We sell to companies that build benchtop cell sorters, and several want a module that stands to the left of their machine and puts sorted single cells into a plate: a small single-cell dispenser that carries their label. Two 1/16 inch outlet tubes come across from the sorter on its right. It has to touch drops of a few microlitres into every well of a 96 or 384-well microplate (ANSI/SLAS, 127.76 x 85.48 mm, 14.35 high), and also reach the floor of PCR plates, 16.1 high with wells 14.8 deep. I want each outlet within 0.5 mm of its well's centre and no more than 3 s for the longest move across a plate. The priming liquid needs somewhere to go that can be thrown away.

Bench space is tight: 240 x 240 mm at most, with the plate in and before cables are plugged in, and 185 mm high. Keep it under 3 kg. Power is 24 V DC from a 1 A adapter, and the sorter talks to it by RS-232 on a 9-way D-sub. The operator loads plates from the front and changes whatever touches the sample by hand, without tools. They want to watch the plate while it runs, and dust must stay off the open wells. If the power goes, the outlets mustn't sink into the plate.

We expect 150 a year. It's a mid-priced accessory: it should look and feel like lab equipment, but we can't spend much on tooling. How it's made and who makes it is up to you.

**Design reasoning**

The hard requirement is the 384-well plate. Its wells are 4.5 mm apart, and each outlet has to come within 0.5 mm of a centre. The loads are small: two thin tubes and their end weigh about 20 g. Play and fit will settle this design, and strength hardly matters.

**What moves, and where the room goes**

I could hold the outlets still in one direction and move the plate under them. A 127.8 mm plate with 94.5 mm of travel sweeps 222 mm. Of the permitted 240 mm that leaves 18 mm for two walls, clearances and a drive, and the liquid in the wells gets shaken. So the plate stays still and a three-axis gantry moves above it.

The two needles stand 9 mm apart, so each has its own well: neighbours in a 96-well plate, every other one in a 384. The 384 plate then needs 67.5 mm in X and 94.5 mm in Y. I give X 106 mm, which also reaches a waste tray left of the plate, and Y 108 mm. Every well lies at least 4.6 mm short of a stop.

A beam runs front to rear and travels along X. The needles hang 48.5 mm to the right of its centreline. That way the beam's rear leg never has to pass the X motor, which takes the rear right corner, and the needles still reach the last row. The control board lies under the parked beam, at the left.

**Screws or belts**

A belt on a 16-tooth, 2 mm pitch pulley moves 32 mm a turn, or 0.16 mm a full step. With 0.02 N m of running torque it pulls about 4 N. I estimate the gantry at 0.8 kg, or 8 N. At a friction of 0.2 that costs 1.6 N before cable drag and acceleration, which is too close. A 5 mm lead screw with 2.54 mm lead moves 0.013 mm a step. At 40% efficiency the same torque gives 2π x 0.4 x 0.02 / 0.00254 = 20 N. So the motor shafts are the screws: a NEMA 11 for X and a NEMA 14 for Y, which gives about 30 N. Z has a NEMA 11 with 2 mm lead and its current limited, so that a needle that meets a plate pushes with 20 N at most. Friction in the Z nut and the motor's detent are meant to hold the light head when power goes.

**Guiding without binding**

Each horizontal axis has two 6 mm ground rods, and only one of them steers. On X, two ball bushes lie end to end on the rear rod, 38 mm overall. With 0.01 mm of play they let the front needle, 146 mm away, swing 0.01 / 38 x 146 = 0.04 mm either way. The front rod runs in slotted acetal bushes that carry weight but let the rod lie off its place, so the posts need no matched boring. With the whole 8 N at the middle of its 189 mm span, that rod sags 8 x 189³ / (48 x 210,000 x 63.6) = 0.08 mm.

On Y, the carriage runs on an upper rod in two flanged bushes, and a lower rod 41.5 mm beneath stops it rolling. Z is a 14 mm quill, anodised aluminium in an acetal tube, kept from turning by a pin in a closed slot. The quill has play as well. Fully down, 23 mm of it is still in the tube and the tips are 47 mm below. With 0.05 mm of play they can move 0.13 mm either way.

Beam, carriage, leg and posts are milled from 6061 and anodised. At 150 a year a casting tool wouldn't pay, and the bores that matter would need milling anyway. The right-hand posts are dowelled to the base plate. The left-hand ones take their places from the rods and are then screwed down.

**The same place for every plate**

A fixed nest would make the operator reach in under the needles. I use a drawer instead, printed in PA12, with two leaf springs that press the plate into its rear left corner. Magnets hold the drawer home, with its nose in a vee and a pad on the bay's end. It comes out 95 mm, which brings about half the plate in front of the housing, and there a screw stops it. The plate is then lifted over the front jaw.

The plate sits at z 22 from the bench. The needle tips travel from 44 down to 22, and a PCR well's floor lies at 23.3. The needles stand 17 mm free, so their holder still passes 0.9 mm above a PCR plate at the bottom stop.

The holder is the end of the tubing set. Two magnet pairs draw it onto two dowels, and it comes off by hand toward the right-hand window. The waste tray is thin polystyrene in a T-slot, and slides out at the front.

**Housing**

The lower shell is ABS from an aluminium mould. Holes and recesses in the walls are milled afterwards, which spares three slides. The dome is clear acrylic, thermoformed with 3 degrees of draft. It rests in the shell's rim and lifts off for service. Polycarbonate would be tougher, but it scratches more easily; the price is that alcohol can craze acrylic, so the dome needs a mild cleaner.

**Leads that follow the gantry**

I do without a cable chain. One loom rises from the board to a clip on the left wall and parts there into three loops: the Y motor's hangs below, the carriage's arches above, and the Y switch's runs forward between them. Each is tied at its moving end. The X motor's and serial leads cross the floor in a trough under a steel cover, below the X axis's switch flag. X and Y home on optical switches, Z on an inductive one. The lit button cuts the whole 24 V rail, so it stops the drives as well.

**Assembly and service**

Board, X motor and rods go on the base plate first. The finished gantry slides onto the rods from the left, and the left-hand posts close the frame. The shell comes down over it with no lead joining the two. Supply and button are plugged in through the open top, and the D-sub and the loom's clip are fixed to the walls. Tray, drawer, dome and tubing set follow, and service goes the other way round.

**Check against the brief**

- Footprint 240 x 240: met, 216 wide over the button and 217 deep from the tray's tab to the D-sub's posts, drawer closed.
- Height 185: met, 165.
- Mass 3 kg: met, 2.5 kg.
- All wells of both plates, and the PCR well's floor: met, with 4.6 mm to spare in Y, 11 in X and 1.3 in Z.
- Within 0.5 mm: to be tested. Sideways, the play of X, Y roll and quill adds up to 0.04 + 0.04 + 0.13 = 0.21 mm. The rest is left for backlash in the nuts, the bought Y bushes, the pin in its slot, the holder on its dowels, needle straightness and the plate itself.
- Longest move in 3 s: to be tested. 94.5 mm at 40 mm/s takes 2.4 s, but the motors must hold that speed.
- 24 V, 1 A: to be tested. I expect 0.15 A a motor, 0.45 A for three.
- RS-232 on a 9-way D-sub, tubes from the right, front loading, throwaway priming tray, tool-free change of the tubing set: met.
- Watching the plate: met, through the clear dome. Dust: missed. The dome covers the plate from above, but dust can come in by the door and the right-hand window.
- Outlets held without power: to be tested, as it rests on friction and detent.
- Mid price, little tooling: not costed. There is one mould, and two forming tools. Quotes for these and for the parts are needed before release.
- Their label: met, on a 27 x 16 mm badge in front and a 99 x 16 mm nameplate on the left wall. Look and feel: to be judged on a first unit.

Some weak spots are still open. The steppers run open loop, so lost steps go unnoticed until the next homing. The controller must therefore home after every plate, and report a count that is off. The front is open without an interlock, and Y can push with 60 N at its peak. I can't accept that, as a needle could also go into a finger with up to 20 N: before release, door and right-hand window must each get a clear cover, with room for the tray's tab and the outlet tubes. Opening a cover or lifting the dome must stop the motors. The model still has neither the covers nor this stop, so the need is missed, for fingers as for dust. I have yet to work out how the front cover makes way for a drawer that comes out 95 mm, how the other one closes a window that runs across the joint of shell and dome, and where the switches sit, as no lead may join shell and base while the shell comes down. At the front end stop the Z motor's top edge clears the dome's shoulder by less than 1 mm; at home it has about 3.5. The dome can shift 0.4 mm in its rim and forming varies too, so its shoulder needs a smaller radius. A large spill on the deck could run into the board's pocket, as nothing seals it: the pocket needs a raised edge, and the board a coating. The tip holder is milled, which suits one with each unit; if spare sets sell in thousands, it needs a mould.

design.py (build123d, millimetres) builds the pieces and their assembly, and ends with product, the parts list, where each made piece names the folder of its shop programs. Its other words: bodies: what moves as one, the first standing still; joins: how the copies of a body hold; joints: a tree, each at 0 in the pose drawn; holds_by: the pair that keeps a setting, or hand, or load; stops: copies that meet at the end of a range; couples: gears, screws, belts and cables; cables: drawn only; order: each copy with the way it comes from, and how far; show: about six seconds of the product at work; comes_out: pulls right out; in_place: wound, tied or threaded where it sits; yearly: how many are made in a year; spec: the ratings, loads, sizes and flows of such a product; aside: pushed off its place meanwhile; drives: what moves each axis; tools: tool points with their payload; unit: two parts of one bought reducer or screw. Part 1 of 3:

FILE: design.py
"""Single-cell dispenser: an XYZ lead-screw gantry under a clear dome, which drops sorted cells into a fixed microplate."""
import functools
import math

from build123d import *


# Housing
WIDTH, DEPTH, HEIGHT = 214, 209, 165
FOOT_D, FOOT_H = 16, 5
RIM_Z, LEDGE_Z = 79, 75
WALL, LIP, LIP_R, CORNER, SHELL_DRAFT = 3.5, 1.6, 0.5, 13, 0.5
DOOR_LEFT, DOOR_RIGHT, DOOR_TOP, DOOR_LEAN, DOOR_R = -50, 95, 50.5, 2, 18
WINDOW_FRONT, WINDOW_REAR, WINDOW_SILL, WINDOW_TOP = -62, 66, 25, 125
WINDOW_R, WINDOW_FRONT_R, WINDOW_LEAN = 13, 30, 1
DOME_GAP, DOME_WALL, DOME_DRAFT, DOME_EDGE, DOME_SHOULDER = 0.4, 2.4, 3, 13, 50  # the drawn sheet's mean wall
BADGE, BADGE_AT = (27, 16), (-71.5, 43)  # x and z on the front wall
NAMEPLATE, NAMEPLATE_AT = (99, 16), (15.5, 42)  # y and z on the left wall
LABEL_T, LABEL_R, LABEL_SINK = 1.5, 2.5, 0.5
BUTTON_AT, BUTTON_HOLE = (-53, 42), 19.4  # y and z on the left wall
DSUB_AT, DSUB_POSTS, DSUB_NOSE = (33.5, 42), 25, 6.2  # x and z on the rear wall; D-sub shell E
JACK_AT = (-56, 22)  # x and z on the rear wall
WALL_CLIPS = [(-87, 42, 0), (-43, 65, 90)]  # x, z and turn of the supply lead's clips on the rear wall
HUMP_X, HUMP_Y, HUMP_T, HUMP_R, HUMP_TOP, HUMP_SCREW_Z = -96, -15, 3, 9, 97.5, 92
HUMP_WAIST, HUMP_FOOT, HUMP_FOOT_Z = 16, 21, 77.5  # half widths; its flanks flare out at the rim
SHELL_SCREWS = [(-98.5, -73), (98.5, -73), (-98.5, 56), (98.5, 88)]
SHELL_BOSS_D, SHELL_BOSS_H, RIB_T, ROOT_R, LEDGE_R = 8, 8, 2.2, 0.5, 0.3

# Base plate
DECK_Z, BASE_INSET = 14, 4.4
BASE_W, BASE_D = WIDTH - 2 * BASE_INSET, DEPTH - 2 * BASE_INSET
PLATE_L, PLATE_W = 127.76, 85.48  # microplate footprint, ANSI/SLAS 1
BAY_X, BAY_W, BAY_END, BAY_Z = 49.75, 86, 59, 11
UNDERCUT, UNDERCUT_H, UNDERCUT_END = 1.5, 1.6, 58  # the bay's walls overhang the retainer's tongues
MARK_AT, MARK_R, MARK_DEPTH = (16, -82), 4, 0.3  # a pointer marks the corner of well A1
THROAT_W, THROAT_END, NOSE_R = 47, -35, 15  # finger cut-out between the plate guides
LEFT_NOSE, RAMP_TOP, RAMP_DROP = -94, -87, 1.5
LEFT_NOSE_R, DIVIDER_R, BAY_FLARE = 6.5, 2.5, (2.5, 7)  # the mouths of slot and bay are eased
SLOT_W, SLOT_END = 44.8, 24  # 0.4 wider than the tray's lugs in unthinned sheet
GROOVE_W, GROOVE_H, GROOVE_END, GROOVE_R = 58.6, 2.2, 30.3, 16  # T-slot for the tray's flange, 0.7 higher than the sheet
BOARD_AT, BOARD_SIZE, BOARD_T, BOARD_Z = (-71.5, -19), (42, 138), 1.6, 11
BOARD_HOLES = [(x, y) for y in (-64, 0, 64) for x in (-16.5, 16.5)]
POCKET_Z, POCKET_GAP, BOARD_LAND, BOARD_R = 8, 1, 4, 3
TROUGH_CENTRE, TROUGH_R, TROUGH_SWEEP, TROUGH_W, TROUGH_Z = (-20, 53), 36, 78, 13, 7  # curved cable way under the X flag
COVER, COVER_AT, COVER_HOLES = (34, 16), (-49.5, 76), [(-13.5, -4), (13.5, -4)]
LEAD_WAY_X, LEAD_WAY_W, LEAD_WAY_FROM, LEAD_BAY = -78, 7, 54, 11  # for the leads under the X switch
FEET = [(-86, -78), (86, -78), (-72, 88), (72, 88)]
HARNESS_CLIP = (-5, 76)
DECK_CLIP = (-88, 69)  # holds the supply lead beyond the X flag's reach
CORNER_R = 3.2  # inside corners that a 6 mm cutter leaves
HEAD_SINK = 3.3  # counterbores for M3 cap screws
DOWEL_SEAT, DOWEL_DEPTH = 2, 4.5  # reamed; an m6 dowel is up to 0.008 over
BAY_MAGNETS, BAY_MAGNET, MAGNET_SINK = (-12, 6), (10, 2, 3), 0.3  # from the bay's middle; face to face they hold the retainer home with 9 N
VEE_X, VEE_Y, VEE_NOSE_R, STOP_PAD = -25, 57.5, 4, (18, 24)  # the retainer's round nose seats in a vee, its pad on the bay's end
DRAWER_OUT, OUT_STOP, OUT_STOP_SINK = 95, (-32, -56), 1  # a screw from below, placed from the bay's middle, ends the retainer's travel

# X axis
X_RANGE, LEAD = (-3, 103), 2.54  # the lead of the X and Y screws
X_AXIS_Y, X_SCREW_Z, X_ROD_Z = 78, 57, 35
FRONT_ROD_Y, FRONT_ROD_Z, FRONT_ROD_L = -92.5, 56.5, 200
ROD_D, BUSH_D, BUSH_L, BUSH_FLANGE, SCREW_D = 6, 8, 10, 12, 5
FLOAT, FLOAT_PRESS, FLOAT_PLAY = 0.3, 0.06, 0.04  # the slotted bushes of each axis's second rod
FLOAT_FLANGE, FLOAT_FLANGE_T, FLOAT_FLATS, FLOAT_SEAT = 10, 1.5, 8.4, 8.5  # their flanges' flats lie in slots
BALL_BUSH_D, BALL_BUSH_L, BALL_BUSH_PLAY = 12, 19, 0.01  # LM6UU; two of them keep the gantry square
BUMPER, BUMPER_D = 2, 12  # rubber washers at the ends of travel
POST_T, ROD_SEAT = 6, 5
BRACKET_X, BRACKET_W, BRACKET_SINK = 56, 30, 1  # its left face
TAIL_X, TAIL_W = -100, 26  # its left face
FRONT_POST_X, FRONT_POST_W, FRONT_POST_Y, FRONT_POST_TOP = 97.5, 16, -89, 63.5
FOOT_SCREWS, FOOT_DOWELS = (-9, 9), (-3, 3)  # along the rear posts
FRONT_DOWELS, SET_SCREW_L = (-5.5, 5.5), 4
X_SWITCH_X = -71

# Y beam; its sizes count from the Y screw
BEAM_X, Y_SCREW_Z = -60, 90
Y_RANGE = (-5, 103)
BEAM_W, BEAM_FRONT, BEAM_REAR, BEAM_TOP, BEAM_BOTTOM = 35, -95, 65, 31, -36
FRONT_T, REAR_T, SIDE_T, FLANGE_T, FLANGE_RIGHT = 15, 5, 3.5, 6, 11
BAY_WINDOW = (-20, 25)  # window in the beam's side wall, from z to z
BROW_Z, BROW_LEAN = 17, 2  # the top of the front face leans back
CHEEK_T, CHEEK_X, CHEEK_Z = 5, 5, -10  # right of the rods the upright is a thin cheek
FRONT_CHAMFER = 0.4  # on the front faces of beam and carriage
UPPER_ROD, LOWER_ROD = 23, -18.5
ROD_SINK, ROD_END_PLAY = 3, 0.5
Y_SWITCH, NOTCH_H = (-11, 13.5), 10.5
DRIVER_WAY = 4.5  # through the rear wall, to the switch's screws
FRONT_SADDLE_Y, REAR_SADDLE_Z, REAR_SADDLE_SLOPE = -90, -6, -20  # the leads of switch and motor are tied to the beam
LINK_LEFT, LINK_RIGHT, LINK_TOP, LINK_R, LINK_BOSS = -16, 50, 77, 8, 6
LINK_FRONT, LINK_T, LINK_CHAMFER, LINK_SINK = -98, 9, 0.4, 1.7
LINK_SCREWS = [(-10, -18), (10, -18)]
LEG_LEFT, LEG_SEAT, LEG_HALF, LEG_TOP = -29, -10, 7.5, 14  # the leg counts from the X screw
LEG_SCREWS = [(-5.5, 10.5), (6.5, 10.5)]
FLAG_T, FLAG_H = 2, 8

# Carriage; its sizes count from the Y screw
HEAD_X, HEAD_Y = -31, -59
CARRIAGE_L, CARRIAGE_LEFT, WEB_RIGHT = 28, -7, 12
RING_R, RING_L, PAD_Z = 8.5, 4, 29.5
SHELF_Z, SHELF_T, SHELF_LEFT, SHELF_RIGHT = 26, 5.5, 12.5, 43.5
WING_LEFT, WING_FRONT = -13.4, -10
NUT_SINK, SADDLE_X, Z_SWITCH_Z = 6, -9.5, 11.5
SENSOR_LEAD_Y, WING_NOTCH_X, WING_NOTCH_W = 9.5, -10.5, 3  # the Z switch's lead comes down through the wing, and is tied beside the switch

# Z axis and head
Z_RANGE, Z_LEAD = (-20, 2), 2
Z_MOTOR_Z = Y_SCREW_Z + SHELF_Z + SHELF_T
TUBE_D, TUBE_L, TUBE_FLANGE_D, TUBE_FLANGE_T = 21, 52.4, 25, 3.9
TUBE_SINK, PILOT_RECESS = 0.1, 2.1  # the flange lies under the shelf's face, so the motor always seats on metal
O_RING, O_RING_GAP, O_RING_SEAT = (15, 1.5), 1.2, 18.2  # squeezed 20% by the motor's pilot, it holds the flange on its ledge with about 70 N
TUBE_Z = Z_MOTOR_Z - TUBE_SINK
TUBE_FLATS = 23.6  # two flats on the flange take the nut's torque
QUILL_D, QUILL_L, QUILL_Z, QUILL_BORE, QUILL_PLAY = 14, 46, 66, 7, 0.05
QUILL_BORE_L, QUILL_THREAD = 32, 9
KEY_Z, KEY_D, KEY_PLAY, KEY_FLAT, KEY_END, KEY_GAP = 101, 6, 0.05, 6.2, 10.1, 0.5  # its head is the Z switch's target, and trips it 3 before the stop
KEY_SEAT, KEY_PRESS, KEY_SHANK = 3, 0.02, 2.6
CLOCK_R = 4.75  # dowel between quill and slide
SLIDE_Z, SLIDE_H, SLIDE_W, SLIDE_T, SLIDE_FOOT, SLIDE_EDGE = 63, 25.5, 26, 15.5, 4, 1.5
STEP_Z, STEP = 79, 1.5
BLOCK_T, BLOCK_SCREW_Z, BLOCK_SCREWS, CHANNEL = 5.5, 72, (-9, 9), (13, 10)
MOUNT_Z, MOUNT_T, MOUNT_DOWELS, DOWEL_PROUD = 59, 6, (-8, 8), 2.5  # the slide's seat for the tip holder; it clears a PCR plate, 16.1 high, over the whole stroke
MOUNT_W, MOUNT_TOP, MOUNT_R = 22, 68, 2.1  # the head block's foot is notched for the holder
MAGNETS, MAGNET_D, MAGNET_T = (-3, 3), 4, 2
MAGNET_POCKET, MAGNET_RECESS = 2.2, 0.05  # each is bonded just under its face, against a shim, so the holder seats on the slide itself
HOLDER_W, HOLDER_T, HOLDER_GAP, HOLDER_R = 32, 6.5, 0.3, 1.6  # its ends stand out as finger grips
TIP_X, TIP_Z, WELL_PITCH = -11.5, 42, 9  # each needle has a well of its own: neighbours in 96 wells, every other one in 384, ANSI/SLAS 4
NEEDLE_D, NEEDLE_BORE, NEEDLE_L, NEEDLE_SEAT = 0.8, 0.5, 21, 0.85  # 21 gauge; 17 stand free, and reach the floor of a PCR well, 14.8 deep
HOSE_SEAT, HOSE_FROM = 1.65, 22  # the cartridge's 1/16 inch outlet tubes are bonded in here, from this height above the tips
GRIP_W, GRIP_DEPTH = 1.5, 2.3  # grooves in the head block that pinch these tubes

# Waste tray
TRAY_AT, TRAY_Z, TRAY_H = (-18.5, -40), 7, 27
TRAY_SHEET, TRAY_T = 1.5, 0.8  # drawn at the mean wall; the flange keeps nearly the sheet's
TRAY_FLANGE, TRAY_CLIP = (58, 140), 13.5
TRAY_FOOT, TRAY_TOP, TRAY_RIM = (39, 123), (36, 110), 3.5
LUG, LUG_H, LUG_OUT = (13, 13), 7, 2
TRAY_BLEND, POUR_AT, POUR_R = 1.5, (15.5, 52.5, 31.5), 7  # rim and lugs are rounded, and the rim dips at its corners

# Plate retainer; x counts from the bay's middle, z from its floor
REST_H, WEB_T, TONGUE_T, RETAINER_PLAY = 11, 1.6, 1.3, 0.25
BACKSTOP, BACKSTOP_FRONT, BACKSTOP_Z, BACKSTOP_RAMP = (-44, 28), 17, 5, 13
FRAME_T, CROSS_BARS, TONGUE_ENDS = 6, (-58, -10), (46, 26)
PLATE_X, FENCE_H, FENCE_T, FENCE_LAND = -3, 2.5, 3, 1.5
SIDE_FENCE_T, FENCE_PLAY = 2.5, 1.1  # the widest plate, 85.98, passes between the side fences of a print that is 0.25 narrow
REAR_FENCES, FRONT_FENCE, SIDE_FENCE = [(-41, -31), (15, 25)], (-58, -46), (40, 52)
LEAD_IN, JAW_ANGLE, FENCE_ANGLE, SLIT = 2, 25, 35, 0.8  # the angles count from upright
FRONT_RESTS, JAW_W, JAW_BITE, LEAF_CLEAR = [(-30, -24), (14, 22)], 6, 1.2, 0.5
SIDE_JAW, SIDE_BITE, SIDE_JAW_T, SIDE_LEAF_T, JAW_HEEL = (-10, 0), 1.1, 2.6, 3.6, 1
SIDE_LEAF_ROOT = -38  # the side jaw overcomes the friction of the front jaw and the rear fences
LEAF_ROOM, PULL_W, PULL_Y, PULL_R = 2.5, 30, -92, 7  # the pull tab stands on a bridge in front of the leaf, over the finger cut-out
PULL_Z, PULL_T, PULL_RIM, PULL_DISH = 12, 4.5, 2.5, 1  # dished for thumb and finger; it stays lower than the jaw
STOP_GROOVE = (4.2, 3.6)  # wide and deep, for the tip of the stop screw
BOW_SPAN, BOW_W = 59, 8
BOWS = [(-32, -21), (38.75, -3)]

# Bought units
NEMA11 = {"side": 28, "length": 31.5, "square": 23, "thread": 2.5}
NEMA14 = {"side": 35, "length": 31.5, "square": 26, "thread": 3, "through": [(-13, -13), (13, 13)]}  # screwed on from behind
PILOT_D, PILOT_H, MOTOR_THREAD, BOLT_HEAD, BOLT_L = 22, 2, 4, 1.4, 25
THREAD_L, THREAD_DEPTH = 149, 0.6  # the X and Y screws are rolled right out to their journals
MOTOR_SOCKET = (6.5, 16, 10)  # out from the side, across, along the axis
NUT_FLANGE_D, NUT_FLANGE_T, NUT_BARREL_D, NUT_BARREL_L, NUT_PCD = 19, 3, 10, 10, 15
BEARING_D, BEARING_BORE, BEARING_W = 9, 3, 4  # MR93ZZ; the journal is thinner than the thread's root, so the nut passes over it
BEARING_SEAT = BEARING_D + 0.02  # the outer ring is bonded in against its shoulder
SWITCH_HOLES, SWITCH_EAR = 19, 2.5
CLIP_D, CLIP_T, CLIP_REACH = 10, 1.2, 12
SADDLE_H, SADDLE_FLOOR, SADDLE_BRIDGE = 4, 2, 4
TIE_X, TIE_W, TIE_T, TIE_HEAD = 5.5, 2.5, 1, (5, 4.7, 3.6)  # its place on the saddle, from the screw
SLEEVE_D, SLEEVE_ENDS = 8, (-5, 12.5)  # shrunk onto the end of the carriage's branch
LOOM_SLEEVE_D, LOOM_SLEEVE_L = 10.4, 14  # shrunk onto the loom where it branches; the hump's clip squeezes it by 0.4
BOOT_D, BOOT_R, BOOT_RISE, BOOT_ENDS = 4.5, 9, 35, (2.5, 7)  # shrunk onto the Y switch's lead: its bend, and the straights in the tie and beyond the bend
LOOM_D, BRANCH_D, HARNESS_D, Y_LEAD_D, SUPPLY_D, SIGNAL_D, THIN_D = 9, 5, 6, 3.5, 3.5, 3, 2  # cables
POST_NUT_L = 10  # long nuts on the D-sub's posts
LEAD_CLIP, LEAD_CLIP_T = 10, 1.2
JACK_L, JACK_TAG, JACK_TAGS, JACK_BOOT = 14, (0.4, 2.2, 4.5), (0, -4, 4), (11, 7, 5.5)
BUTTON_BARREL, BUTTON_L, BUTTON_TAG = 10, 30, 7
INDUCTIVE_L = 30
PITCH = {2: 0.4, 2.5: 0.45, 3: 0.5, 5: 0.5, 8: 1}  # M5 and M8 are fine threads
CLEARANCE = {2.5: 2.9, 3: 3.4}
SOCKETS = {  # on the board: x, y, turn, ways, pitch (JST XH 2.5, JST PH 2)
    "J1": (6.5, 63.5, 0, 2, 2.5), "J2": (0, -63.5, 0, 4, 2.5), "J3": (-5, 63.5, 0, 3, 2.5),
    "J4": (-15.5, 39, 90, 4, 2.5), "J5": (-15.5, 11, 90, 4, 2.5), "J6": (-15.5, -11, 90, 4, 2.5),
    "J7": (-15.5, 53, 90, 4, 2), "J8": (-15.5, 25, 90, 4, 2), "J9": (-15.5, -23.5, 90, 4, 2)}

UP, DOWN, LEFT, RIGHT, FRONT, REAR = (0, 0, 1), (0, 0, -1), (-1, 0, 0), (1, 0, 0), (0, -1, 0), (0, 1, 0)
HANG, STAND = (Align.CENTER, Align.CENTER, Align.MAX), (Align.CENTER, Align.CENTER, Align.MIN)
CUT = Mode.SUBTRACT


# Features that many pieces share

def place(point, normal=UP, across=None):
    """A location whose z axis is the normal."""
    return Plane(origin=point, z_dir=normal, x_dir=across or (REAR if normal[0] else RIGHT)).location


def on(normal, *points):
    return Locations(*[place(point, normal) for point in points])


def block(x0, x1, y0, y1, z0, z1, mode=Mode.ADD):
    with Locations((x0, y0, z0)):
        Box(x1 - x0, y1 - y0, z1 - z0, align=Align.MIN, mode=mode)


def patch(u0, u1, v0, v1, radius=0, mode=Mode.ADD):
    with Locations(((u0 + u1) / 2, (v0 + v1) / 2)):
        RectangleRounded(u1 - u0, v1 - v0, radius, mode=mode) if radius else Rectangle(u1 - u0, v1 - v0, mode=mode)


def round_off(sketch, radius, *corners):
    """Fillets the sketch's corners that lie nearest to the given points."""
    fillet([sketch.vertices().sort_by_distance((*corner, 0))[0] for corner in corners], radius)


def hole(d, depth, lead_in=0.0, point=False):
    Cylinder(d / 2, depth, align=HANG, mode=CUT)
    if lead_in:
        Cone(d / 2, d / 2 + lead_in, lead_in, align=HANG, mode=CUT)
    if point:
        with Locations((0, 0, -depth)):
            Cone(0, d / 2, d / 2 * math.tan(math.radians(20)), align=HANG, mode=CUT)


def tapped(d, depth):
    """A blind thread, with the tap drill three pitches deeper."""
    hole(d, depth)
    hole(d - PITCH[d], depth + 3 * PITCH[d], point=True)


def dowel_hole(d, depth):
    """Reamed blind, so that the dowel stops at its depth."""
    hole(d, depth, 0.3)
    hole(round(20 * (d - 0.16)) / 20, depth + 1, point=True)


def square(pitch):
    return [(u * pitch / 2, v * pitch / 2) for u in (-1, 1) for v in (-1, 1)]


def nut_holes(first):
    return [(NUT_PCD / 2 * math.cos(math.radians(first + a)), NUT_PCD / 2 * math.sin(math.radians(first + a))) for a in (0, 120, 240)]


# Housing

def lean(high):
    return high * math.tan(math.radians(SHELL_DRAFT))


def on_wall(normal, along, z, square_to_it=True):
    """A place on the shell's outside, which leans in toward the foot by its draft."""
    out = (WIDTH if normal[0] else DEPTH) / 2 - lean(RIM_Z - z)
    point = (normal[0] * out, along, z) if normal[0] else (along, normal[1] * out, z)
    return place(point, (normal[0], normal[1], -lean(1) if square_to_it else 0))


def shell_form(inset, bottom):
    """The shell as a solid, from its rim down."""
    with BuildPart() as form:
        with BuildSketch(Plane(place((0, 0, RIM_Z), DOWN))):
            RectangleRounded(WIDTH - 2 * inset, DEPTH - 2 * inset, CORNER - inset)
        extrude(amount=RIM_Z - bottom, taper=SHELL_DRAFT)
    return form.part


def shell_window():
    """The opening toward the sorter."""
    sill = [(WINDOW_FRONT + WINDOW_LEAN, WINDOW_SILL), (WINDOW_REAR - WINDOW_LEAN, WINDOW_SILL)]
    with BuildPart() as window:
        with BuildSketch(Plane.YZ.offset(WIDTH / 2)) as opening:
            Polygon(*sill, (WINDOW_REAR, RIM_Z), (WINDOW_FRONT, RIM_Z), align=None)
            round_off(opening, WINDOW_R, *sill)
        extrude(amount=2 * WALL, both=True)
    return window.part


def shell_moulding():
    skirt = WALL + lean(RIM_Z - DECK_Z) - lean(DECK_Z - FOOT_H)
    with BuildPart() as shell:
        add(shell_form(0, FOOT_H))
        add(shell_form(WALL, DECK_Z), mode=CUT)
        with BuildPart(mode=CUT) as rebate:  # for the dome
            add(shell_form(LIP, LEDGE_Z))
            fillet(rebate.edges().group_by(Axis.Z)[0], LEDGE_R)
        with BuildSketch(Plane.XY.offset(FOOT_H)):  # the base plate lies in here
            RectangleRounded(WIDTH - 2 * skirt, DEPTH - 2 * skirt, CORNER - skirt)
        extrude(amount=DECK_Z - FOOT_H, taper=SHELL_DRAFT, mode=CUT)
        fillet(shell.edges().group_by(Axis.Z)[-1], LIP_R)
        fillet(shell.faces().sort_by(Axis.Z)[0].outer_wire().edges(), 1)
        with BuildSketch(Plane.XZ.offset(DEPTH / 2)) as door:  # plate and tray go in here
            top = [(DOOR_RIGHT - DOOR_LEAN, DOOR_TOP), (DOOR_LEFT + DOOR_LEAN, DOOR_TOP)]
            Polygon((DOOR_LEFT, FOOT_H), (DOOR_RIGHT, FOOT_H), *top, align=None)
            round_off(door, DOOR_R, *top)
        extrude(amount=-2 * WALL, mode=CUT)
        add(shell_window(), mode=CUT)
        with BuildPart():  # the hump carries the clip of the moving cables
            with BuildSketch(Plane.YZ.offset(HUMP_X + HUMP_T / 2)) as hump:
                peak = (HUMP_Y, HUMP_TOP + HUMP_R)
                front, rear = ([(HUMP_Y + s * half, z) for half, z in ((HUMP_FOOT + 1, DECK_Z), (HUMP_FOOT, HUMP_FOOT_Z), (HUMP_WAIST, RIM_Z))] for s in (-1, 1))
                Polygon(*rear, peak, *front[::-1], align=None)
                round_off(hump, HUMP_R + 1, peak, front[2], rear[2])
                round_off(hump, 1, front[1], rear[1])
            extrude(amount=HUMP_T, both=True)
            with BuildSketch(Plane.XY.offset(DECK_Z)):
                with Locations((HUMP_X + HUMP_T / 2, HUMP_Y)):
                    Rectangle(HUMP_T + 2 * lean(HUMP_SCREW_Z - DECK_Z), 3 * HUMP_FOOT)
            extrude(amount=HUMP_TOP - DECK_Z + 1, taper=SHELL_DRAFT, mode=Mode.INTERSECT)
        with BuildSketch(Plane.XY.offset(DECK_Z)):  # its rib
            patch(WALL / 2 - WIDTH / 2, HUMP_X + 1, HUMP_Y - RIB_T / 2, HUMP_Y + RIB_T / 2)
        extrude(amount=LEDGE_Z - DECK_Z - 2, taper=SHELL_DRAFT)
        fillet([e for e in shell.edges(Select.NEW) if e.length > WALL], ROOT_R)
        with BuildSketch(Plane.XY.offset(DECK_Z)):  # bosses that stand on the base plate
            with Locations(*SHELL_SCREWS):
                Circle(SHELL_BOSS_D / 2)
        extrude(amount=SHELL_BOSS_H, taper=2 * SHELL_DRAFT)
        with BuildSketch(Plane.XY.offset(DECK_Z)):
            with Locations(*[(x + math.copysign(SHELL_BOSS_D / 2, x), y) for x, y in SHELL_SCREWS]):
                Rectangle(3.5, 4)
        extrude(amount=SHELL_BOSS_H, taper=2 * SHELL_DRAFT)
        with on(DOWN, *[(x, y, DECK_Z) for x, y in SHELL_SCREWS]):
            hole(4, 6)  # M3 heat-set inserts
    return shell.part


def make_shell():
    """Holes and recesses in the walls are milled, which spares the mould three slides."""
    with BuildPart() as shell:
        add(shell_moulding())
        with on(LEFT, (HUMP_X - 1, HUMP_Y, HUMP_SCREW_Z)):
            hole(CLEARANCE[3], HUMP_T + 2)
        for at, size in ((on_wall(FRONT, *BADGE_AT), BADGE), (on_wall(LEFT, *NAMEPLATE_AT), NAMEPLATE)):
            with BuildSketch(Plane(at)):
                RectangleRounded(size[0] + 0.6, size[1] + 0.6, LABEL_R + 0.3)
            extrude(amount=LABEL_SINK, both=True, mode=CUT)
        with BuildSketch(Plane(on_wall(LEFT, *BUTTON_AT, False))):  # 19 mm push button
            Circle(BUTTON_HOLE / 2)
        with BuildSketch(Plane(on_wall(REAR, *JACK_AT, False))):  # barrel socket 5.5 x 2.1, with two flats
            Circle(6.2)
            Rectangle(13, 11.4, mode=Mode.INTERSECT)
        with BuildSketch(Plane(on_wall(REAR, *DSUB_AT, False))):  # D-sub shell E
            RectangleRounded(19, 10.5, 2.5)
            with Locations((-DSUB_POSTS / 2, 0), (DSUB_POSTS / 2, 0)):
                Circle(CLEARANCE[3] / 2)
        extrude(amount=WALL + 0.5, both=True, mode=CUT)
    return shell.part


def dome_form(inset, skirt=0):
    """The dome as a solid, from its rim up; inset by the wall it is the room inside, and with a skirt the forming tool."""
    margin = LIP + DOME_GAP + inset - skirt * math.tan(math.radians(DOME_DRAFT))
    with BuildPart() as form:
        with BuildSketch(Plane.XY.offset(-skirt)):
            Rectangle(WIDTH - 2 * margin, DEPTH - 2 * margin)
        extrude(amount=HEIGHT - LEDGE_Z - inset + skirt, taper=DOME_DRAFT)
        fillet(form.edges().group_by(Axis.Z)[-1].sort_by(Axis.Y)[0], DOME_SHOULDER - inset)
        fillet([e for e in form.edges() if e.center().Z > 1 and (abs(e.center().X) > 1 or e.center().Y > 0)], DOME_EDGE - inset)
    return form.part


def make_dome():
    with BuildPart() as dome:
        add(dome_form(0))
        add(dome_form(DOME_WALL), mode=CUT)
        with BuildSketch(Plane.YZ.offset(WIDTH / 2)) as window:  # the outlet tubes come in here
            top = WINDOW_TOP - LEDGE_Z
            patch(WINDOW_FRONT, WINDOW_REAR, -1, top)
            round_off(window, WINDOW_R, (WINDOW_REAR, top))
            round_off(window, WINDOW_FRONT_R, (WINDOW_FRONT, top))
        extrude(amount=-DOME_EDGE, mode=CUT)
    return dome.part


def label(size):
    with BuildPart() as plate:
        with BuildSketch():
            RectangleRounded(*size, LABEL_R)
        extrude(amount=LABEL_T)
    return plate.part


def make_badge():
    return label(BADGE)


def make_nameplate():
    return label(NAMEPLATE)


POST_SCREWS = [at for x, side in ((BRACKET_X, 1), (TAIL_X, -1)) for at in (*[(x + POST_T / 2, X_AXIS_Y + v) for v in FOOT_SCREWS], (side * FRONT_POST_X, FRONT_POST_Y))]
POST_DOWELS = [(BRACKET_X + POST_T / 2, X_AXIS_Y + v) for v in FOOT_DOWELS] + [(FRONT_POST_X, FRONT_POST_Y + v) for v in FRONT_DOWELS]
COVER_SCREWS = [(COVER_AT[0] + x, COVER_AT[1] + y) for x, y in COVER_HOLES]
BOARD_SCREWS = [(BOARD_AT[0] + x, BOARD_AT[1] + y) for x, y in BOARD_HOLES]
X_SWITCH_SCREWS = [(X_SWITCH_X, X_AXIS_Y + s * SWITCH_HOLES / 2) for s in (-1, 1)]
STOP_SCREW = (BAY_X + OUT_STOP[0], OUT_STOP[1], FOOT_H + OUT_STOP_SINK)


def make_base_plate():
    front, thick = -BASE_D / 2, DECK_Z - FOOT_H
    slot_left, slot_right = TRAY_AT[0] - SLOT_W / 2, TRAY_AT[0] + SLOT_W / 2
    bay_left, bay_right = BAY_X - BAY_W / 2, BAY_X + BAY_W / 2
    left_guide, right_guide = BAY_X - THROAT_W / 2, BAY_X + THROAT_W / 2
    half_w, half_l = BOARD_SIZE[0] / 2 + POCKET_GAP, BOARD_SIZE[1] / 2 + POCKET_GAP
    with BuildPart() as base:
        with BuildSketch(Plane.XY.offset(FOOT_H)) as plan:
            RectangleRounded(BASE_W, BASE_D, CORNER - BASE_INSET)
            Polygon((DOOR_LEFT, front), (right_guide, front), (right_guide, THROAT_END), (left_guide, THROAT_END), (left_guide, LEFT_NOSE), (DOOR_LEFT + 3, LEFT_NOSE), align=None, mode=CUT)
            round_off(plan, NOSE_R, (left_guide, LEFT_NOSE), (right_guide, front), (left_guide, THROAT_END), (right_guide, THROAT_END))
            round_off(plan, CORNER_R, (DOOR_LEFT + 3, LEFT_NOSE))
        extrude(amount=thick)
        with BuildSketch(Plane.XY.offset(BAY_Z)) as bay:  # the plate slides in here, short side first
            patch(bay_left, bay_right, front, BAY_END)
            patch(slot_right, bay_left, front, RAMP_TOP)
            round_off(bay, DIVIDER_R, (bay_left, RAMP_TOP))
            Polygon((bay_right, front), (bay_right + BAY_FLARE[0], front), (bay_right, front + BAY_FLARE[1]), align=None)
            for x in (bay_left + 4.5, bay_right - 4.5):  # reliefs for the plate's corners
                with Locations((x, BAY_END)):
                    Circle(4.5)
            with Locations((BAY_X + VEE_X, VEE_Y)):
                RectangleRounded(2 * VEE_NOSE_R, 2 * VEE_NOSE_R, CORNER_R, rotation=45)
            for x in BAY_MAGNETS:
                with Locations((BAY_X + x, BAY_END)):
                    RectangleRounded(BAY_MAGNET[0] + 2.3, 2 * (BAY_MAGNET[1] + MAGNET_SINK), 1.1)
        extrude(amount=thick, mode=CUT)
        with BuildSketch(Plane.XY.offset(BAY_Z)):
            patch(bay_left - UNDERCUT, bay_right + UNDERCUT, front - GROOVE_R, UNDERCUT_END, GROOVE_R)
        extrude(amount=UNDERCUT_H, mode=CUT)
        with BuildSketch(Plane.XY.offset(BAY_Z)) as mark:
            with Locations(MARK_AT):
                RegularPolygon(MARK_R, 3, rotation=90)
            fillet(mark.vertices(), 0.6)
        extrude(amount=-MARK_DEPTH, mode=CUT)
        with BuildSketch(Plane.YZ.offset(slot_right)):  # lead-in ramps on the guides' noses
            Polygon((RAMP_TOP, BAY_Z), (front, BAY_Z), (front, BAY_Z - RAMP_DROP), align=None)
        extrude(amount=bay_right - slot_right, dir=RIGHT, mode=CUT)
        with BuildSketch(Plane.XY.offset(TRAY_Z)) as slot:  # waste tray's slot, flared at its mouth
            mouth = slot_right + LEFT_NOSE_R + 0.3
            Polygon((slot_left - 7, front), (mouth, front), (mouth, LEFT_NOSE), (slot_right, LEFT_NOSE), (slot_right, SLOT_END), (slot_left, SLOT_END), (slot_left, front + 7), align=None)
            round_off(slot, LEFT_NOSE_R, (slot_right, LEFT_NOSE))
            round_off(slot, CORNER_R, (slot_left, SLOT_END), (slot_right, SLOT_END))
        extrude(amount=thick, mode=CUT)
        with BuildSketch(Plane.XY.offset(TRAY_Z)):
            patch(TRAY_AT[0] - GROOVE_W / 2, TRAY_AT[0] + GROOVE_W / 2, front - GROOVE_R, GROOVE_END, GROOVE_R)
        extrude(amount=GROOVE_H, mode=CUT)
        for floor in (BOARD_Z, POCKET_Z):  # board pocket, with six lands under the screws
            with BuildSketch(Plane.XY.offset(floor)) as pocket:
                patch(BOARD_AT[0] - half_w, BOARD_AT[0] + half_w, BOARD_AT[1] - half_l, BOARD_AT[1] + half_l)
                if floor == POCKET_Z:
                    for x, y in BOARD_HOLES:
                        with Locations((BOARD_AT[0] + math.copysign(half_w, x), BOARD_AT[1] + (y and math.copysign(half_l, y)))):
                            Rectangle(2 * (half_w - abs(x) + BOARD_LAND), 2 * (BOARD_LAND + (half_l - abs(y) if y else 0)), mode=CUT)
                fillet(pocket.vertices(), CORNER_R)
            extrude(amount=thick, mode=CUT)
        with BuildSketch(Plane.XY.offset(TROUGH_Z)) as ways:
            patch(LEAD_WAY_X - LEAD_WAY_W / 2, LEAD_WAY_X + LEAD_WAY_W / 2, LEAD_WAY_FROM, X_AXIS_Y)
            patch(LEAD_WAY_X - LEAD_WAY_W / 2, X_SWITCH_X + LEAD_WAY_W / 2, X_AXIS_Y - LEAD_BAY / 2, X_AXIS_Y + LEAD_BAY / 2)
            fillet(ways.vertices(), CORNER_R)
            with BuildLine(mode=Mode.PRIVATE) as bend:
                CenterArc(TROUGH_CENTRE, TROUGH_R, 90, TROUGH_SWEEP)
            SlotArc(bend.edge(), TROUGH_W)
        extrude(amount=thick, mode=CUT)
        with on(UP, *[(x, y, BOARD_Z) for x, y in BOARD_SCREWS]):
            hole(3, BOARD_Z - FOOT_H)
        with on(UP, *[(x, y, DECK_Z) for x, y in X_SWITCH_SCREWS + COVER_SCREWS + [HARNESS_CLIP]]):
            hole(3, thick)
        with on(UP, *[(x, y, DECK_Z) for x, y in POST_DOWELS]):
            dowel_hole(DOWEL_SEAT, DOWEL_DEPTH)
        with on(DOWN, *[(x, y, FOOT_H) for x, y in POST_SCREWS + SHELL_SCREWS]):
            hole(CLEARANCE[3], thick)
            hole(6, HEAD_SINK)
        with on(DOWN, (*STOP_SCREW[:2], FOOT_H)):
            hole(3, BAY_Z - FOOT_H)
            hole(6, OUT_STOP_SINK)
    return base.part


def make_cable_cover():
    """Keeps the cables down in their trough, where the X flag passes over them."""
    with BuildPart() as cover:
        add(label(COVER))
        with on(UP, *[(x, y, LABEL_T) for x, y in COVER_HOLES]):
            hole(CLEARANCE[3], LABEL_T)
    return cover.part


def tray_form(inset):
    """The tray as a solid above its flange; inset by the wall it is the forming tool."""
    top = TRAY_H - inset
    with BuildPart() as form:
        for z, size in ((0, TRAY_FOOT), (top, TRAY_TOP)):
            with BuildSketch(Plane.XY.offset(z)):
                RectangleRounded(size[0] - 2 * inset, size[1] - 2 * inset, 4 - inset)
        loft(ruled=True)
        fillet(form.edges().group_by(Axis.Z)[-1], TRAY_BLEND - inset)
        with BuildPart(mode=Mode.PRIVATE) as lug:  # stacking lugs
            for z, less in ((0, inset), (LUG_H - inset, inset + 0.5)):
                with BuildSketch(Plane.XY.offset(z)):
                    RectangleRounded(LUG[0] - 2 * less, LUG[1] - 2 * less, 4 - less)
            loft(ruled=True)
            fillet(lug.edges().group_by(Axis.Z)[-1], TRAY_BLEND - inset)
        with Locations(*[(x * (TRAY_FOOT[0] / 2 + LUG_OUT - LUG[0] / 2), y * (TRAY_FOOT[1] / 2 + LUG_OUT - LUG[1] / 2)) for x, y in square(2)]):
            add(lug.part)
        mouth = [v - 2 * TRAY_RIM for v in TRAY_TOP]
        for z, wide, long in ((5 - inset, 8, mouth[1] - 14), (15 - inset / 2, mouth[0] - 4, mouth[1] - 7), (TRAY_H, *mouth)):  # trough with a V bottom
            with BuildSketch(Plane.XY.offset(z)):
                RectangleRounded(wide + 2 * inset, long + 2 * inset, 3 + inset)
        loft(ruled=True, mode=CUT)
        with Locations(*[(x * POUR_AT[0], y * POUR_AT[1], POUR_AT[2]) for x, y in square(2)]):  # pouring lips
            Sphere(POUR_R + inset, mode=CUT)
    return form.part


def make_waste_tray():
    with BuildPart() as tray:
        with BuildSketch() as flange:  # its tapered ends are the pull tabs
            Rectangle(*TRAY_FLANGE)
            chamfer(flange.vertices(), TRAY_CLIP)
            fillet(flange.vertices(), 4)
        extrude(amount=TRAY_T)
        add(tray_form(0))
        add(tray_form(TRAY_T), mode=CUT)
    return tray.part


def side_fence(face, out, ends, foot, angle, thick=SIDE_FENCE_T):
    """Bears on the plate's long side, and leads it in from above and from the front."""
    top = REST_H + FENCE_LAND + LEAD_IN / math.tan(math.radians(angle))
    with BuildPart() as fence:
        with BuildSketch(Plane.XZ.offset(-ends[0])):
            Polygon((face, foot), (face, REST_H + FENCE_LAND), (face + out * LEAD_IN, top), (face + out * thick, top), (face + out * thick, foot), align=None)
        extrude(amount=ends[1] - ends[0], dir=REAR)
        with BuildSketch(Plane.XY.offset(REST_H - LEAF_CLEAR)):
            Polygon((face, ends[0]), (face + out * LEAD_IN, ends[0]), (face, ends[0] + 2 * LEAD_IN), align=None)
        extrude(amount=top, dir=UP, mode=CUT)
    return fence.part


def pull_tab(root):
    """Pinched between thumb and finger, which its rim keeps from slipping off."""
    with BuildPart() as tab:
        with BuildSketch(Plane.XY.offset(PULL_Z)) as plan:
            patch(-PULL_W / 2, PULL_W / 2, PULL_Y, root)
            round_off(plan, PULL_R, (-PULL_W / 2, PULL_Y), (PULL_W / 2, PULL_Y))
        extrude(amount=PULL_T)
        for z in (PULL_Z, PULL_Z + PULL_T - PULL_DISH):
            with BuildSketch(Plane.XY.offset(z)):
                patch(PULL_RIM - PULL_W / 2, PULL_W / 2 - PULL_RIM, PULL_Y + PULL_RIM, root, PULL_R - PULL_RIM)
            extrude(amount=PULL_DISH, mode=CUT)
    return tab.part


def make_plate_retainer():
    """A drawer: a stiff frame that runs under the bay's lips. One leaf jaw presses the plate against the rear fences, another against the left ones, each with nearly 4 N.
    Drawn out to its stop, it brings the plate's front half before the door, where the plate is taken by its sides and lifted over the jaw."""
    half, bar, back = BAY_W / 2 - RETAINER_PLAY, BOW_W / 2, BAY_END - MAGNET_SINK
    datum, edge, stop = PLATE_X - PLATE_W / 2, PLATE_X + PLATE_W / 2, BAY_END - FENCE_T
    jaw, side_jaw = stop - PLATE_L + JAW_BITE, edge - SIDE_BITE
    leaf, (front, middle), (left, right) = jaw - FENCE_T, CROSS_BARS, (x for x, _ in BOWS)
    tip, root, body, above_lip = FRONT_RESTS[0][1] + SLIT, FRONT_RESTS[1][0], STOP_PAD[1], DECK_Z - BAY_Z + SLIT
    jaw_top = REST_H + FENCE_LAND + LEAD_IN / math.tan(math.radians(JAW_ANGLE))
    bridge, heel = leaf - LEAF_ROOM - FENCE_T, side_jaw + SIDE_JAW_T
    with BuildPart() as retainer:
        with BuildSketch(Plane.XY.offset(BACKSTOP_Z)):  # backstop
            patch(*BACKSTOP, BACKSTOP_FRONT, BAY_END, 2.5)
        extrude(amount=REST_H - BACKSTOP_Z)
        fillet(retainer.edges().group_by(Axis.Z)[0], 2)
        block(-half, body, 26, back, 0, BACKSTOP_Z + 2)
        block(-half, body, -5, 26, 0, WEB_T)
        block(-half, left, front - bar, 0, 0, WEB_T)
        with BuildSketch() as frame:
            patch(left - bar, left + bar, front, 30)
            patch(right - bar, right + bar, front, middle + bar)
            patch(left - bar, right + bar, front - bar, front + bar)
            patch(body - BOW_W, right, middle - bar, middle + bar)
            patch(body - BOW_W, body, middle, 30)
            round_off(frame, 3, (left + bar, front + bar), (right - bar, front + bar), (right - bar, middle - bar), (body, middle + bar), (body - BOW_W, middle - bar))
        extrude(amount=FRAME_T)
        with BuildSketch(Plane.YZ.offset(left - bar), Plane.YZ.offset(body - BOW_W)):  # ramps lift the plate's skirt onto the backstop
            Polygon((BACKSTOP_FRONT - BACKSTOP_RAMP, FRAME_T), (BACKSTOP_FRONT + 3, FRAME_T), (BACKSTOP_FRONT + 3, REST_H), (BACKSTOP_FRONT, REST_H), align=None)
        extrude(amount=BOW_W, dir=RIGHT)
        for x, y in BOWS:  # arched ribs, which run forward as level rails
            with BuildSketch(Plane.YZ.offset(x - bar)):
                with Locations((y, 0)):
                    Ellipse(BOW_SPAN / 2, REST_H)
                    Rectangle(2 * BOW_SPAN, 2 * REST_H, align=(Align.CENTER, Align.MAX), mode=CUT)
                patch(front - bar, y, 0, REST_H)
            extrude(amount=BOW_W)
        for out, end in zip((-1, 1), TONGUE_ENDS):
            with BuildSketch():
                Polygon((out * half, front - bar), (out * (half + UNDERCUT), front - bar), (out * (half + UNDERCUT), end - 2 * UNDERCUT), (out * half, end), align=None)
            extrude(amount=TONGUE_T, dir=UP)
        for x0, x1 in FRONT_RESTS:  # they lie under the plate's front skirt, and lead the pull past the leaf into the frame
            with BuildSketch(Plane.YZ.offset(x0)):
                Polygon((leaf, 0), (front + bar, 0), (front + bar, REST_H), (bridge, REST_H), (bridge, BACKSTOP_Z), align=None)
            extrude(amount=x1 - x0, dir=RIGHT)
        block(FRONT_RESTS[0][0], FRONT_RESTS[1][1], bridge, bridge + FENCE_T, BACKSTOP_Z, PULL_Z + PULL_T)
        add(pull_tab(bridge))
        with BuildSketch(Plane.XY.offset(LEAF_CLEAR)) as spring:  # front leaf, clear of floor and plate
            patch(tip, root, leaf, jaw)
            patch(*FRONT_RESTS[1], leaf, front)
            round_off(spring, 2.5, (root, jaw))
        extrude(amount=REST_H - 2 * LEAF_CLEAR)
        with BuildSketch(Plane.YZ.offset(tip)):  # its jaw
            Polygon((leaf, LEAF_CLEAR), (jaw, LEAF_CLEAR), (jaw, REST_H + FENCE_LAND), (jaw - LEAD_IN, jaw_top), (leaf, jaw_top), align=None)
        extrude(amount=JAW_W)
        block(heel - SIDE_LEAF_T - SLIT, half, SIDE_LEAF_ROOT, SIDE_JAW[1] + SLIT, above_lip - SLIT, REST_H, CUT)  # side leaf, slit from the right rib
        block(heel - SIDE_LEAF_T, heel, SIDE_LEAF_ROOT, SIDE_JAW[1], above_lip, REST_H - LEAF_CLEAR)
        add(side_fence(side_jaw, 1, SIDE_JAW, above_lip, FENCE_ANGLE, SIDE_JAW_T))
        with BuildSketch(Plane.XY.offset(above_lip)):  # its heel is eased, and can't butt on the door's jamb
            Polygon((heel, SIDE_JAW[1] - 3 * JAW_HEEL), (heel, SIDE_JAW[1]), (heel - JAW_HEEL, SIDE_JAW[1]), align=None)
        extrude(amount=jaw_top, dir=UP, mode=CUT)
        for x0, x1 in REAR_FENCES:  # fences round the plate's skirt
            block(x0, x1, stop, BAY_END, REST_H, REST_H + FENCE_H)
        for ends, angle in ((FRONT_FENCE, JAW_ANGLE), (SIDE_FENCE, FENCE_ANGLE)):
            block(datum, left, *ends, BACKSTOP_Z, REST_H)
            add(side_fence(datum, -1, ends, BACKSTOP_Z, angle))
        add(side_fence(edge + FENCE_PLAY, 1, FRONT_FENCE, BACKSTOP_Z, JAW_ANGLE))
        with Locations((VEE_X, VEE_Y, 0)):
            Cylinder(VEE_NOSE_R, above_lip, align=STAND)
        block(*STOP_PAD, back, BAY_END, 0, above_lip)
        with BuildSketch():  # the groove's rear end meets the M3 stop screw
            patch(OUT_STOP[0] - STOP_GROOVE[0] / 2, OUT_STOP[0] + STOP_GROOVE[0] / 2, OUT_STOP[1] - 3, OUT_STOP[1] + DRAWER_OUT + 3 / 2)
        extrude(amount=STOP_GROOVE[1], mode=CUT)
        with Locations(*[(x, back - BAY_MAGNET[1] / 2, 0) for x in BAY_MAGNETS]):
            Box(BAY_MAGNET[0] + 0.4, BAY_MAGNET[1], BAY_MAGNET[2] + 0.1, align=STAND, mode=CUT)
    return retainer.part


def make_control_board():
    with BuildPart() as board:
        with BuildSketch():
            RectangleRounded(*BOARD_SIZE, BOARD_R)
            with Locations(*BOARD_HOLES):
                Circle(1.6, mode=CUT)
        extrude(amount=BOARD_T)
    return board.part


# X axis. A post stands on z = 0, and its thickness runs along x about the origin.
# The right ones are dowelled, and stop the rods in blind seats; the left ones take their places from the rods.

def post(wide, high, screws, dowels=()):
    with BuildPart() as plate:
        with BuildSketch(Plane.YZ) as side:
            patch(-wide / 2, wide / 2, 0, high)
            round_off(side, 3, (-wide / 2, high), (wide / 2, high))
        extrude(amount=POST_T / 2, both=True)
        with on(DOWN, *[(0, y, 0) for y in screws]):
            tapped(3, 7.5)
        for y in dowels:
            with on(DOWN, (0, y, 0)):
                dowel_hole(DOWEL_SEAT + 0.03, DOWEL_DEPTH)
    return plate.part


def rod_hole(depth):
    """The rod comes into a blind seat from the left, and into an open one from the right."""
    hole(ROD_D + 0.02, depth, 0.3)
    if depth == POST_T:
        with on(DOWN, (0, 0, -POST_T)):
            hole(ROD_D + 0.02, 1, 0.3)


def rod_seat(wide, depth):
    """Seat of the rear X rod, with its set screw from the front."""
    with on(LEFT, (-POST_T / 2, 0, X_ROD_Z - DECK_Z)):
        rod_hole(depth)
    with on(FRONT, (0, -wide / 2, X_ROD_Z - DECK_Z)):
        hole(3, wide / 2)

def make_motor_bracket():
    axis = X_SCREW_Z - DECK_Z
    with BuildPart() as bracket:
        add(post(BRACKET_W, axis + BRACKET_W / 2 - 0.5, FOOT_SCREWS, FOOT_DOWELS))
        rod_seat(BRACKET_W, ROD_SEAT)
        with on(RIGHT, (POST_T / 2, 0, axis)):
            hole(PILOT_D + 0.1, POST_T, 0.3)  # NEMA 11 face
        with on(LEFT, *[(-POST_T / 2, u, axis + v) for u, v in square(NEMA11["square"])]):
            hole(CLEARANCE[2.5], POST_T)
            hole(5, BRACKET_SINK)
    return bracket.part


def make_tail_post():
    axis = X_SCREW_Z - DECK_Z
    with BuildPart() as tail:
        add(post(TAIL_W, axis + BEARING_D, FOOT_SCREWS))
        rod_seat(TAIL_W, POST_T)
        with on(LEFT, (-POST_T / 2, 0, axis)):
            hole(BEARING_SEAT, BEARING_W, 0.3)
            hole(BEARING_D - 1.5, POST_T)
    return tail.part


def rod_post(depth, dowels=()):
    y, z, top = FRONT_ROD_Y - FRONT_POST_Y, FRONT_ROD_Z - DECK_Z, FRONT_POST_TOP - DECK_Z
    with BuildPart() as front:
        add(post(FRONT_POST_W, top, (0,), dowels))
        with on(LEFT, (-POST_T / 2, y, z)):
            rod_hole(depth)
        with on(UP, (0, y, top)):
            hole(3, top - z)
    return front.part


def make_front_post():
    return rod_post(ROD_SEAT, FRONT_DOWELS)


def make_left_post():
    return rod_post(POST_T)


def make_front_link():
    """Carries the beam's front end on the front X rod; the origin lies on that rod, under the Y screw."""
    front, top = LINK_FRONT - FRONT_ROD_Y, LINK_TOP - FRONT_ROD_Z
    seat, side = BEAM_FRONT - FRONT_ROD_Y, BEAM_W / 2 + 0.1
    with BuildPart() as link:
        with BuildSketch(Plane.XZ.offset(-front)) as face:
            patch(LINK_LEFT, LINK_RIGHT, -LINK_BOSS, top)
            round_off(face, LINK_R, (LINK_LEFT, top), (LINK_RIGHT, top))
        extrude(amount=-LINK_T)
        chamfer(link.faces().sort_by(Axis.Y)[0].edges(), LINK_CHAMFER)
        block(LINK_LEFT, LINK_RIGHT, front + LINK_T, LINK_BOSS, -LINK_BOSS, LINK_BOSS)
        with BuildSketch(Plane.XZ.offset(-seat)):  # the beam's front upright sits in this notch
            patch(LINK_LEFT, side, LINK_BOSS, top)
            with Locations((side, LINK_BOSS + 2.1)):
                Circle(2.1)
        extrude(amount=-LINK_T, mode=CUT)
        for normal, x in ((LEFT, LINK_LEFT), (RIGHT, LINK_RIGHT)):
            with on(normal, (x, 0, 0)):
                Box(4 * LINK_BOSS, FLOAT_SEAT, FLOAT_FLANGE_T, align=HANG, mode=CUT)
                with Locations((0, 0, -FLOAT_FLANGE_T)):
                    hole(BUSH_D, (LINK_RIGHT - LINK_LEFT) / 2, 0.2)
        with on(FRONT, *[(x, front, Y_SCREW_Z + z - FRONT_ROD_Z) for x, z in LINK_SCREWS]):
            hole(CLEARANCE[3], seat - front, LINK_SINK)
    return link.part


def make_floating_bush():
    """Its slot lets an axis's second rod lie off its place along x, so the first rod guides alone and nothing binds. Pressing closes the slot to its play."""
    wide = ROD_D + FLOAT_PLAY + FLOAT_PRESS
    with BuildPart() as bush:
        Cylinder(FLOAT_FLANGE / 2, FLOAT_FLANGE_T, align=STAND)
        Box(FLOAT_FLANGE, FLOAT_FLATS, FLOAT_FLANGE_T, align=STAND, mode=Mode.INTERSECT)
        Cylinder((BUSH_D + FLOAT_PRESS) / 2, BUSH_L, align=HANG)
        chamfer(bush.edges().group_by(Axis.Z)[0], 0.2)
        with BuildSketch():
            SlotOverall(wide + 2 * FLOAT, wide)
        extrude(amount=BUSH_L, both=True, mode=CUT)
    return bush.part


def make_rear_leg():
    """Carries the beam's rear end on the rear X rod, and holds the X nut; the origin lies on the X screw."""
    face, rod, ledge = BEAM_REAR - X_AXIS_Y, X_ROD_Z - X_SCREW_Z, Y_SCREW_Z + BEAM_BOTTOM - X_SCREW_Z
    sole, waist = rod - LEG_HALF, -12
    with BuildPart() as leg:
        with BuildSketch(Plane.YZ.offset(LEG_SEAT)) as side:
            patch(face, LEG_HALF, waist, LEG_TOP)
            patch(face - REAR_T, face, waist, ledge)
            patch(-LEG_HALF, LEG_HALF, rod, waist)
            with Locations((0, rod)):
                Circle(LEG_HALF)
            patch(-FLAG_T / 2, FLAG_T / 2, sole - FLAG_H, rod)  # flag for the X home switch
            round_off(side, 5.2, (-LEG_HALF, waist), (-FLAG_T / 2, sole), (FLAG_T / 2, sole))
            round_off(side, 2, (face - REAR_T, waist))
        extrude(amount=FLANGE_RIGHT - LEG_SEAT)
        with on(LEFT, (LEG_LEFT, 0, rod)):  # both ball bushes go into one bore, up to its shoulder
            Cylinder(LEG_HALF, LEG_SEAT - LEG_LEFT, align=HANG)
            hole(BALL_BUSH_D + 0.02, 2 * BALL_BUSH_L, 0.3)
            hole(ROD_D + 1, FLANGE_RIGHT - LEG_LEFT)
        with on(RIGHT, (FLANGE_RIGHT, 0, rod)):
            hole(ROD_D + 1, 1, 0.3)
        with on(LEFT, (LEG_SEAT, 0, 0)):
            hole(NUT_BARREL_D + 0.2, FLANGE_RIGHT - LEG_SEAT, 0.3)
        with on(LEFT, *[(LEG_SEAT, u, v) for u, v in nut_holes(180)]):
            tapped(2.5, 6)
        with on(FRONT, *[(x, face, z) for x, z in LEG_SCREWS]):
            hole(CLEARANCE[3], LEG_HALF - face)
    return leg.part


# Y axis

Y_SWITCH_SCREWS = [(Y_SWITCH[0], Y_SWITCH[1] + s * SWITCH_HOLES / 2) for s in (-1, 1)]
BEAM_SADDLES = [(CARRIAGE_LEFT, FRONT_SADDLE_Y, Y_SWITCH[1]), (-BEAM_W / 2, BEAM_REAR - REAR_T / 2, REAR_SADDLE_Z)]


def make_y_beam():
    half, wall = BEAM_W / 2, SIDE_T - BEAM_W / 2
    inside_front, inside_rear = BEAM_FRONT + FRONT_T, BEAM_REAR - REAR_T
    link_top, link_ledge = LINK_TOP - Y_SCREW_Z, FRONT_ROD_Z + LINK_BOSS - Y_SCREW_Z
    with BuildPart() as beam:
        with BuildSketch(Plane.XZ.offset(-BEAM_FRONT)) as end:
            patch(-half, half, BEAM_BOTTOM, BEAM_TOP)
            round_off(end, half, (half, BEAM_TOP))
        extrude(amount=BEAM_FRONT - BEAM_REAR)
        with BuildSketch(Plane.YZ):
            Polygon((BEAM_FRONT, BROW_Z), (BEAM_FRONT + BROW_LEAN, BEAM_TOP), (BEAM_FRONT, BEAM_TOP), align=None)
        extrude(amount=half, both=True, mode=CUT)
        front_edges = beam.edges().filter_by_position(Axis.Y, BEAM_FRONT - 1, BEAM_FRONT + CHEEK_T)
        chamfer([e for e in front_edges if e.center().X > half / 2 or e.center().Z > BEAM_TOP - 1], FRONT_CHAMFER)  # top, shoulder and right side
        with BuildSketch(Plane.YZ.offset(wall)) as room:  # the carriage runs here
            patch(inside_front, inside_rear, BEAM_BOTTOM + FLANGE_T, BEAM_TOP)
            round_off(room, 5.2, (inside_front, BEAM_BOTTOM), (inside_rear, BEAM_BOTTOM))
        extrude(amount=BEAM_W, mode=CUT)
        with BuildSketch(Plane.YZ.offset(-half)):
            patch(inside_front, inside_rear, *BAY_WINDOW, CORNER_R)
        extrude(amount=SIDE_T, mode=CUT)
        block(FLANGE_RIGHT, half, inside_front, BEAM_REAR, BEAM_BOTTOM, -NEMA14["side"] / 2, CUT)  # clears the X motor's bracket
        block(-half, half, BEAM_FRONT, FRONT_ROD_Y + LINK_BOSS + 0.5, BEAM_BOTTOM, link_ledge, CUT)
        with BuildSketch(Plane.YZ.offset(CHEEK_X)) as step:
            patch(BEAM_FRONT + CHEEK_T, inside_front, CHEEK_Z, BEAM_TOP)
            round_off(step, CORNER_R, (BEAM_FRONT + CHEEK_T, CHEEK_Z))
        extrude(amount=half, mode=CUT)
        with BuildSketch(Plane.XZ.offset(-BEAM_FRONT)):  # way for the home switch's leads
            patch(-half - 5, wall, BEAM_BOTTOM - 5, UPPER_ROD + 1, SIDE_T)
            patch(-half, CARRIAGE_LEFT, Y_SWITCH[1] - NOTCH_H / 2, Y_SWITCH[1] + NOTCH_H / 2)
        extrude(amount=-FRONT_T, mode=CUT)
        with BuildSketch(Plane.XZ.offset(-BEAM_FRONT)):
            patch(-half, CARRIAGE_LEFT, link_top, Y_SWITCH[1], 2.1)
        extrude(amount=-1, mode=CUT)
        with on(FRONT, (0, BEAM_FRONT, UPPER_ROD)):
            hole(9.4, ROD_SINK)
        with on(FRONT, (0, BEAM_FRONT + ROD_SINK, UPPER_ROD), (0, BEAM_FRONT, LOWER_ROD)):
            hole(ROD_D + 0.02, FRONT_T, 0.3)
        with on(REAR, (0, BEAM_REAR, UPPER_ROD), (0, BEAM_REAR, LOWER_ROD)):
            hole(ROD_D + 0.02, REAR_T, 0.3)
        with on(FRONT, (0, BEAM_FRONT, 0)):
            hole(BEARING_SEAT, BEARING_W, 0.3)
            hole(BEARING_D - 1.5, FRONT_T)
        with on(FRONT, *[(x, BEAM_FRONT, z) for x, z in Y_SWITCH_SCREWS]):
            hole(3, FRONT_T)
        with on(FRONT, *[(x, BEAM_FRONT, z) for x, z in LINK_SCREWS]):
            tapped(3, 8)
        with on(REAR, (0, BEAM_REAR, 0)):
            hole(PILOT_D + 0.1, REAR_T, 0.3)  # NEMA 14 face
        with on(REAR, *[(x, BEAM_REAR, z) for x, z in NEMA14["through"]]):
            hole(3, REAR_T)
        with on(REAR, *[(x, BEAM_REAR, z) for x, z in Y_SWITCH_SCREWS]):
            hole(DRIVER_WAY, REAR_T)
        with on(LEFT, *BEAM_SADDLES):
            tapped(3, 5)
        with on(REAR, *[(x, BEAM_REAR, X_SCREW_Z + z - Y_SCREW_Z) for x, z in LEG_SCREWS]):
            hole(3, REAR_T)
    return beam.part


def tube_seat():
    """Outline of the pocket for the guide tube's flange."""
    with BuildSketch() as seat:
        Circle(TUBE_FLANGE_D / 2 + 0.1)
        Rectangle(2 * TUBE_FLANGE_D, TUBE_FLATS + 0.06, mode=Mode.INTERSECT)
        fillet([corner for corner in seat.vertices() if abs(corner.Y) > 1], 2.1)
    return seat.sketch
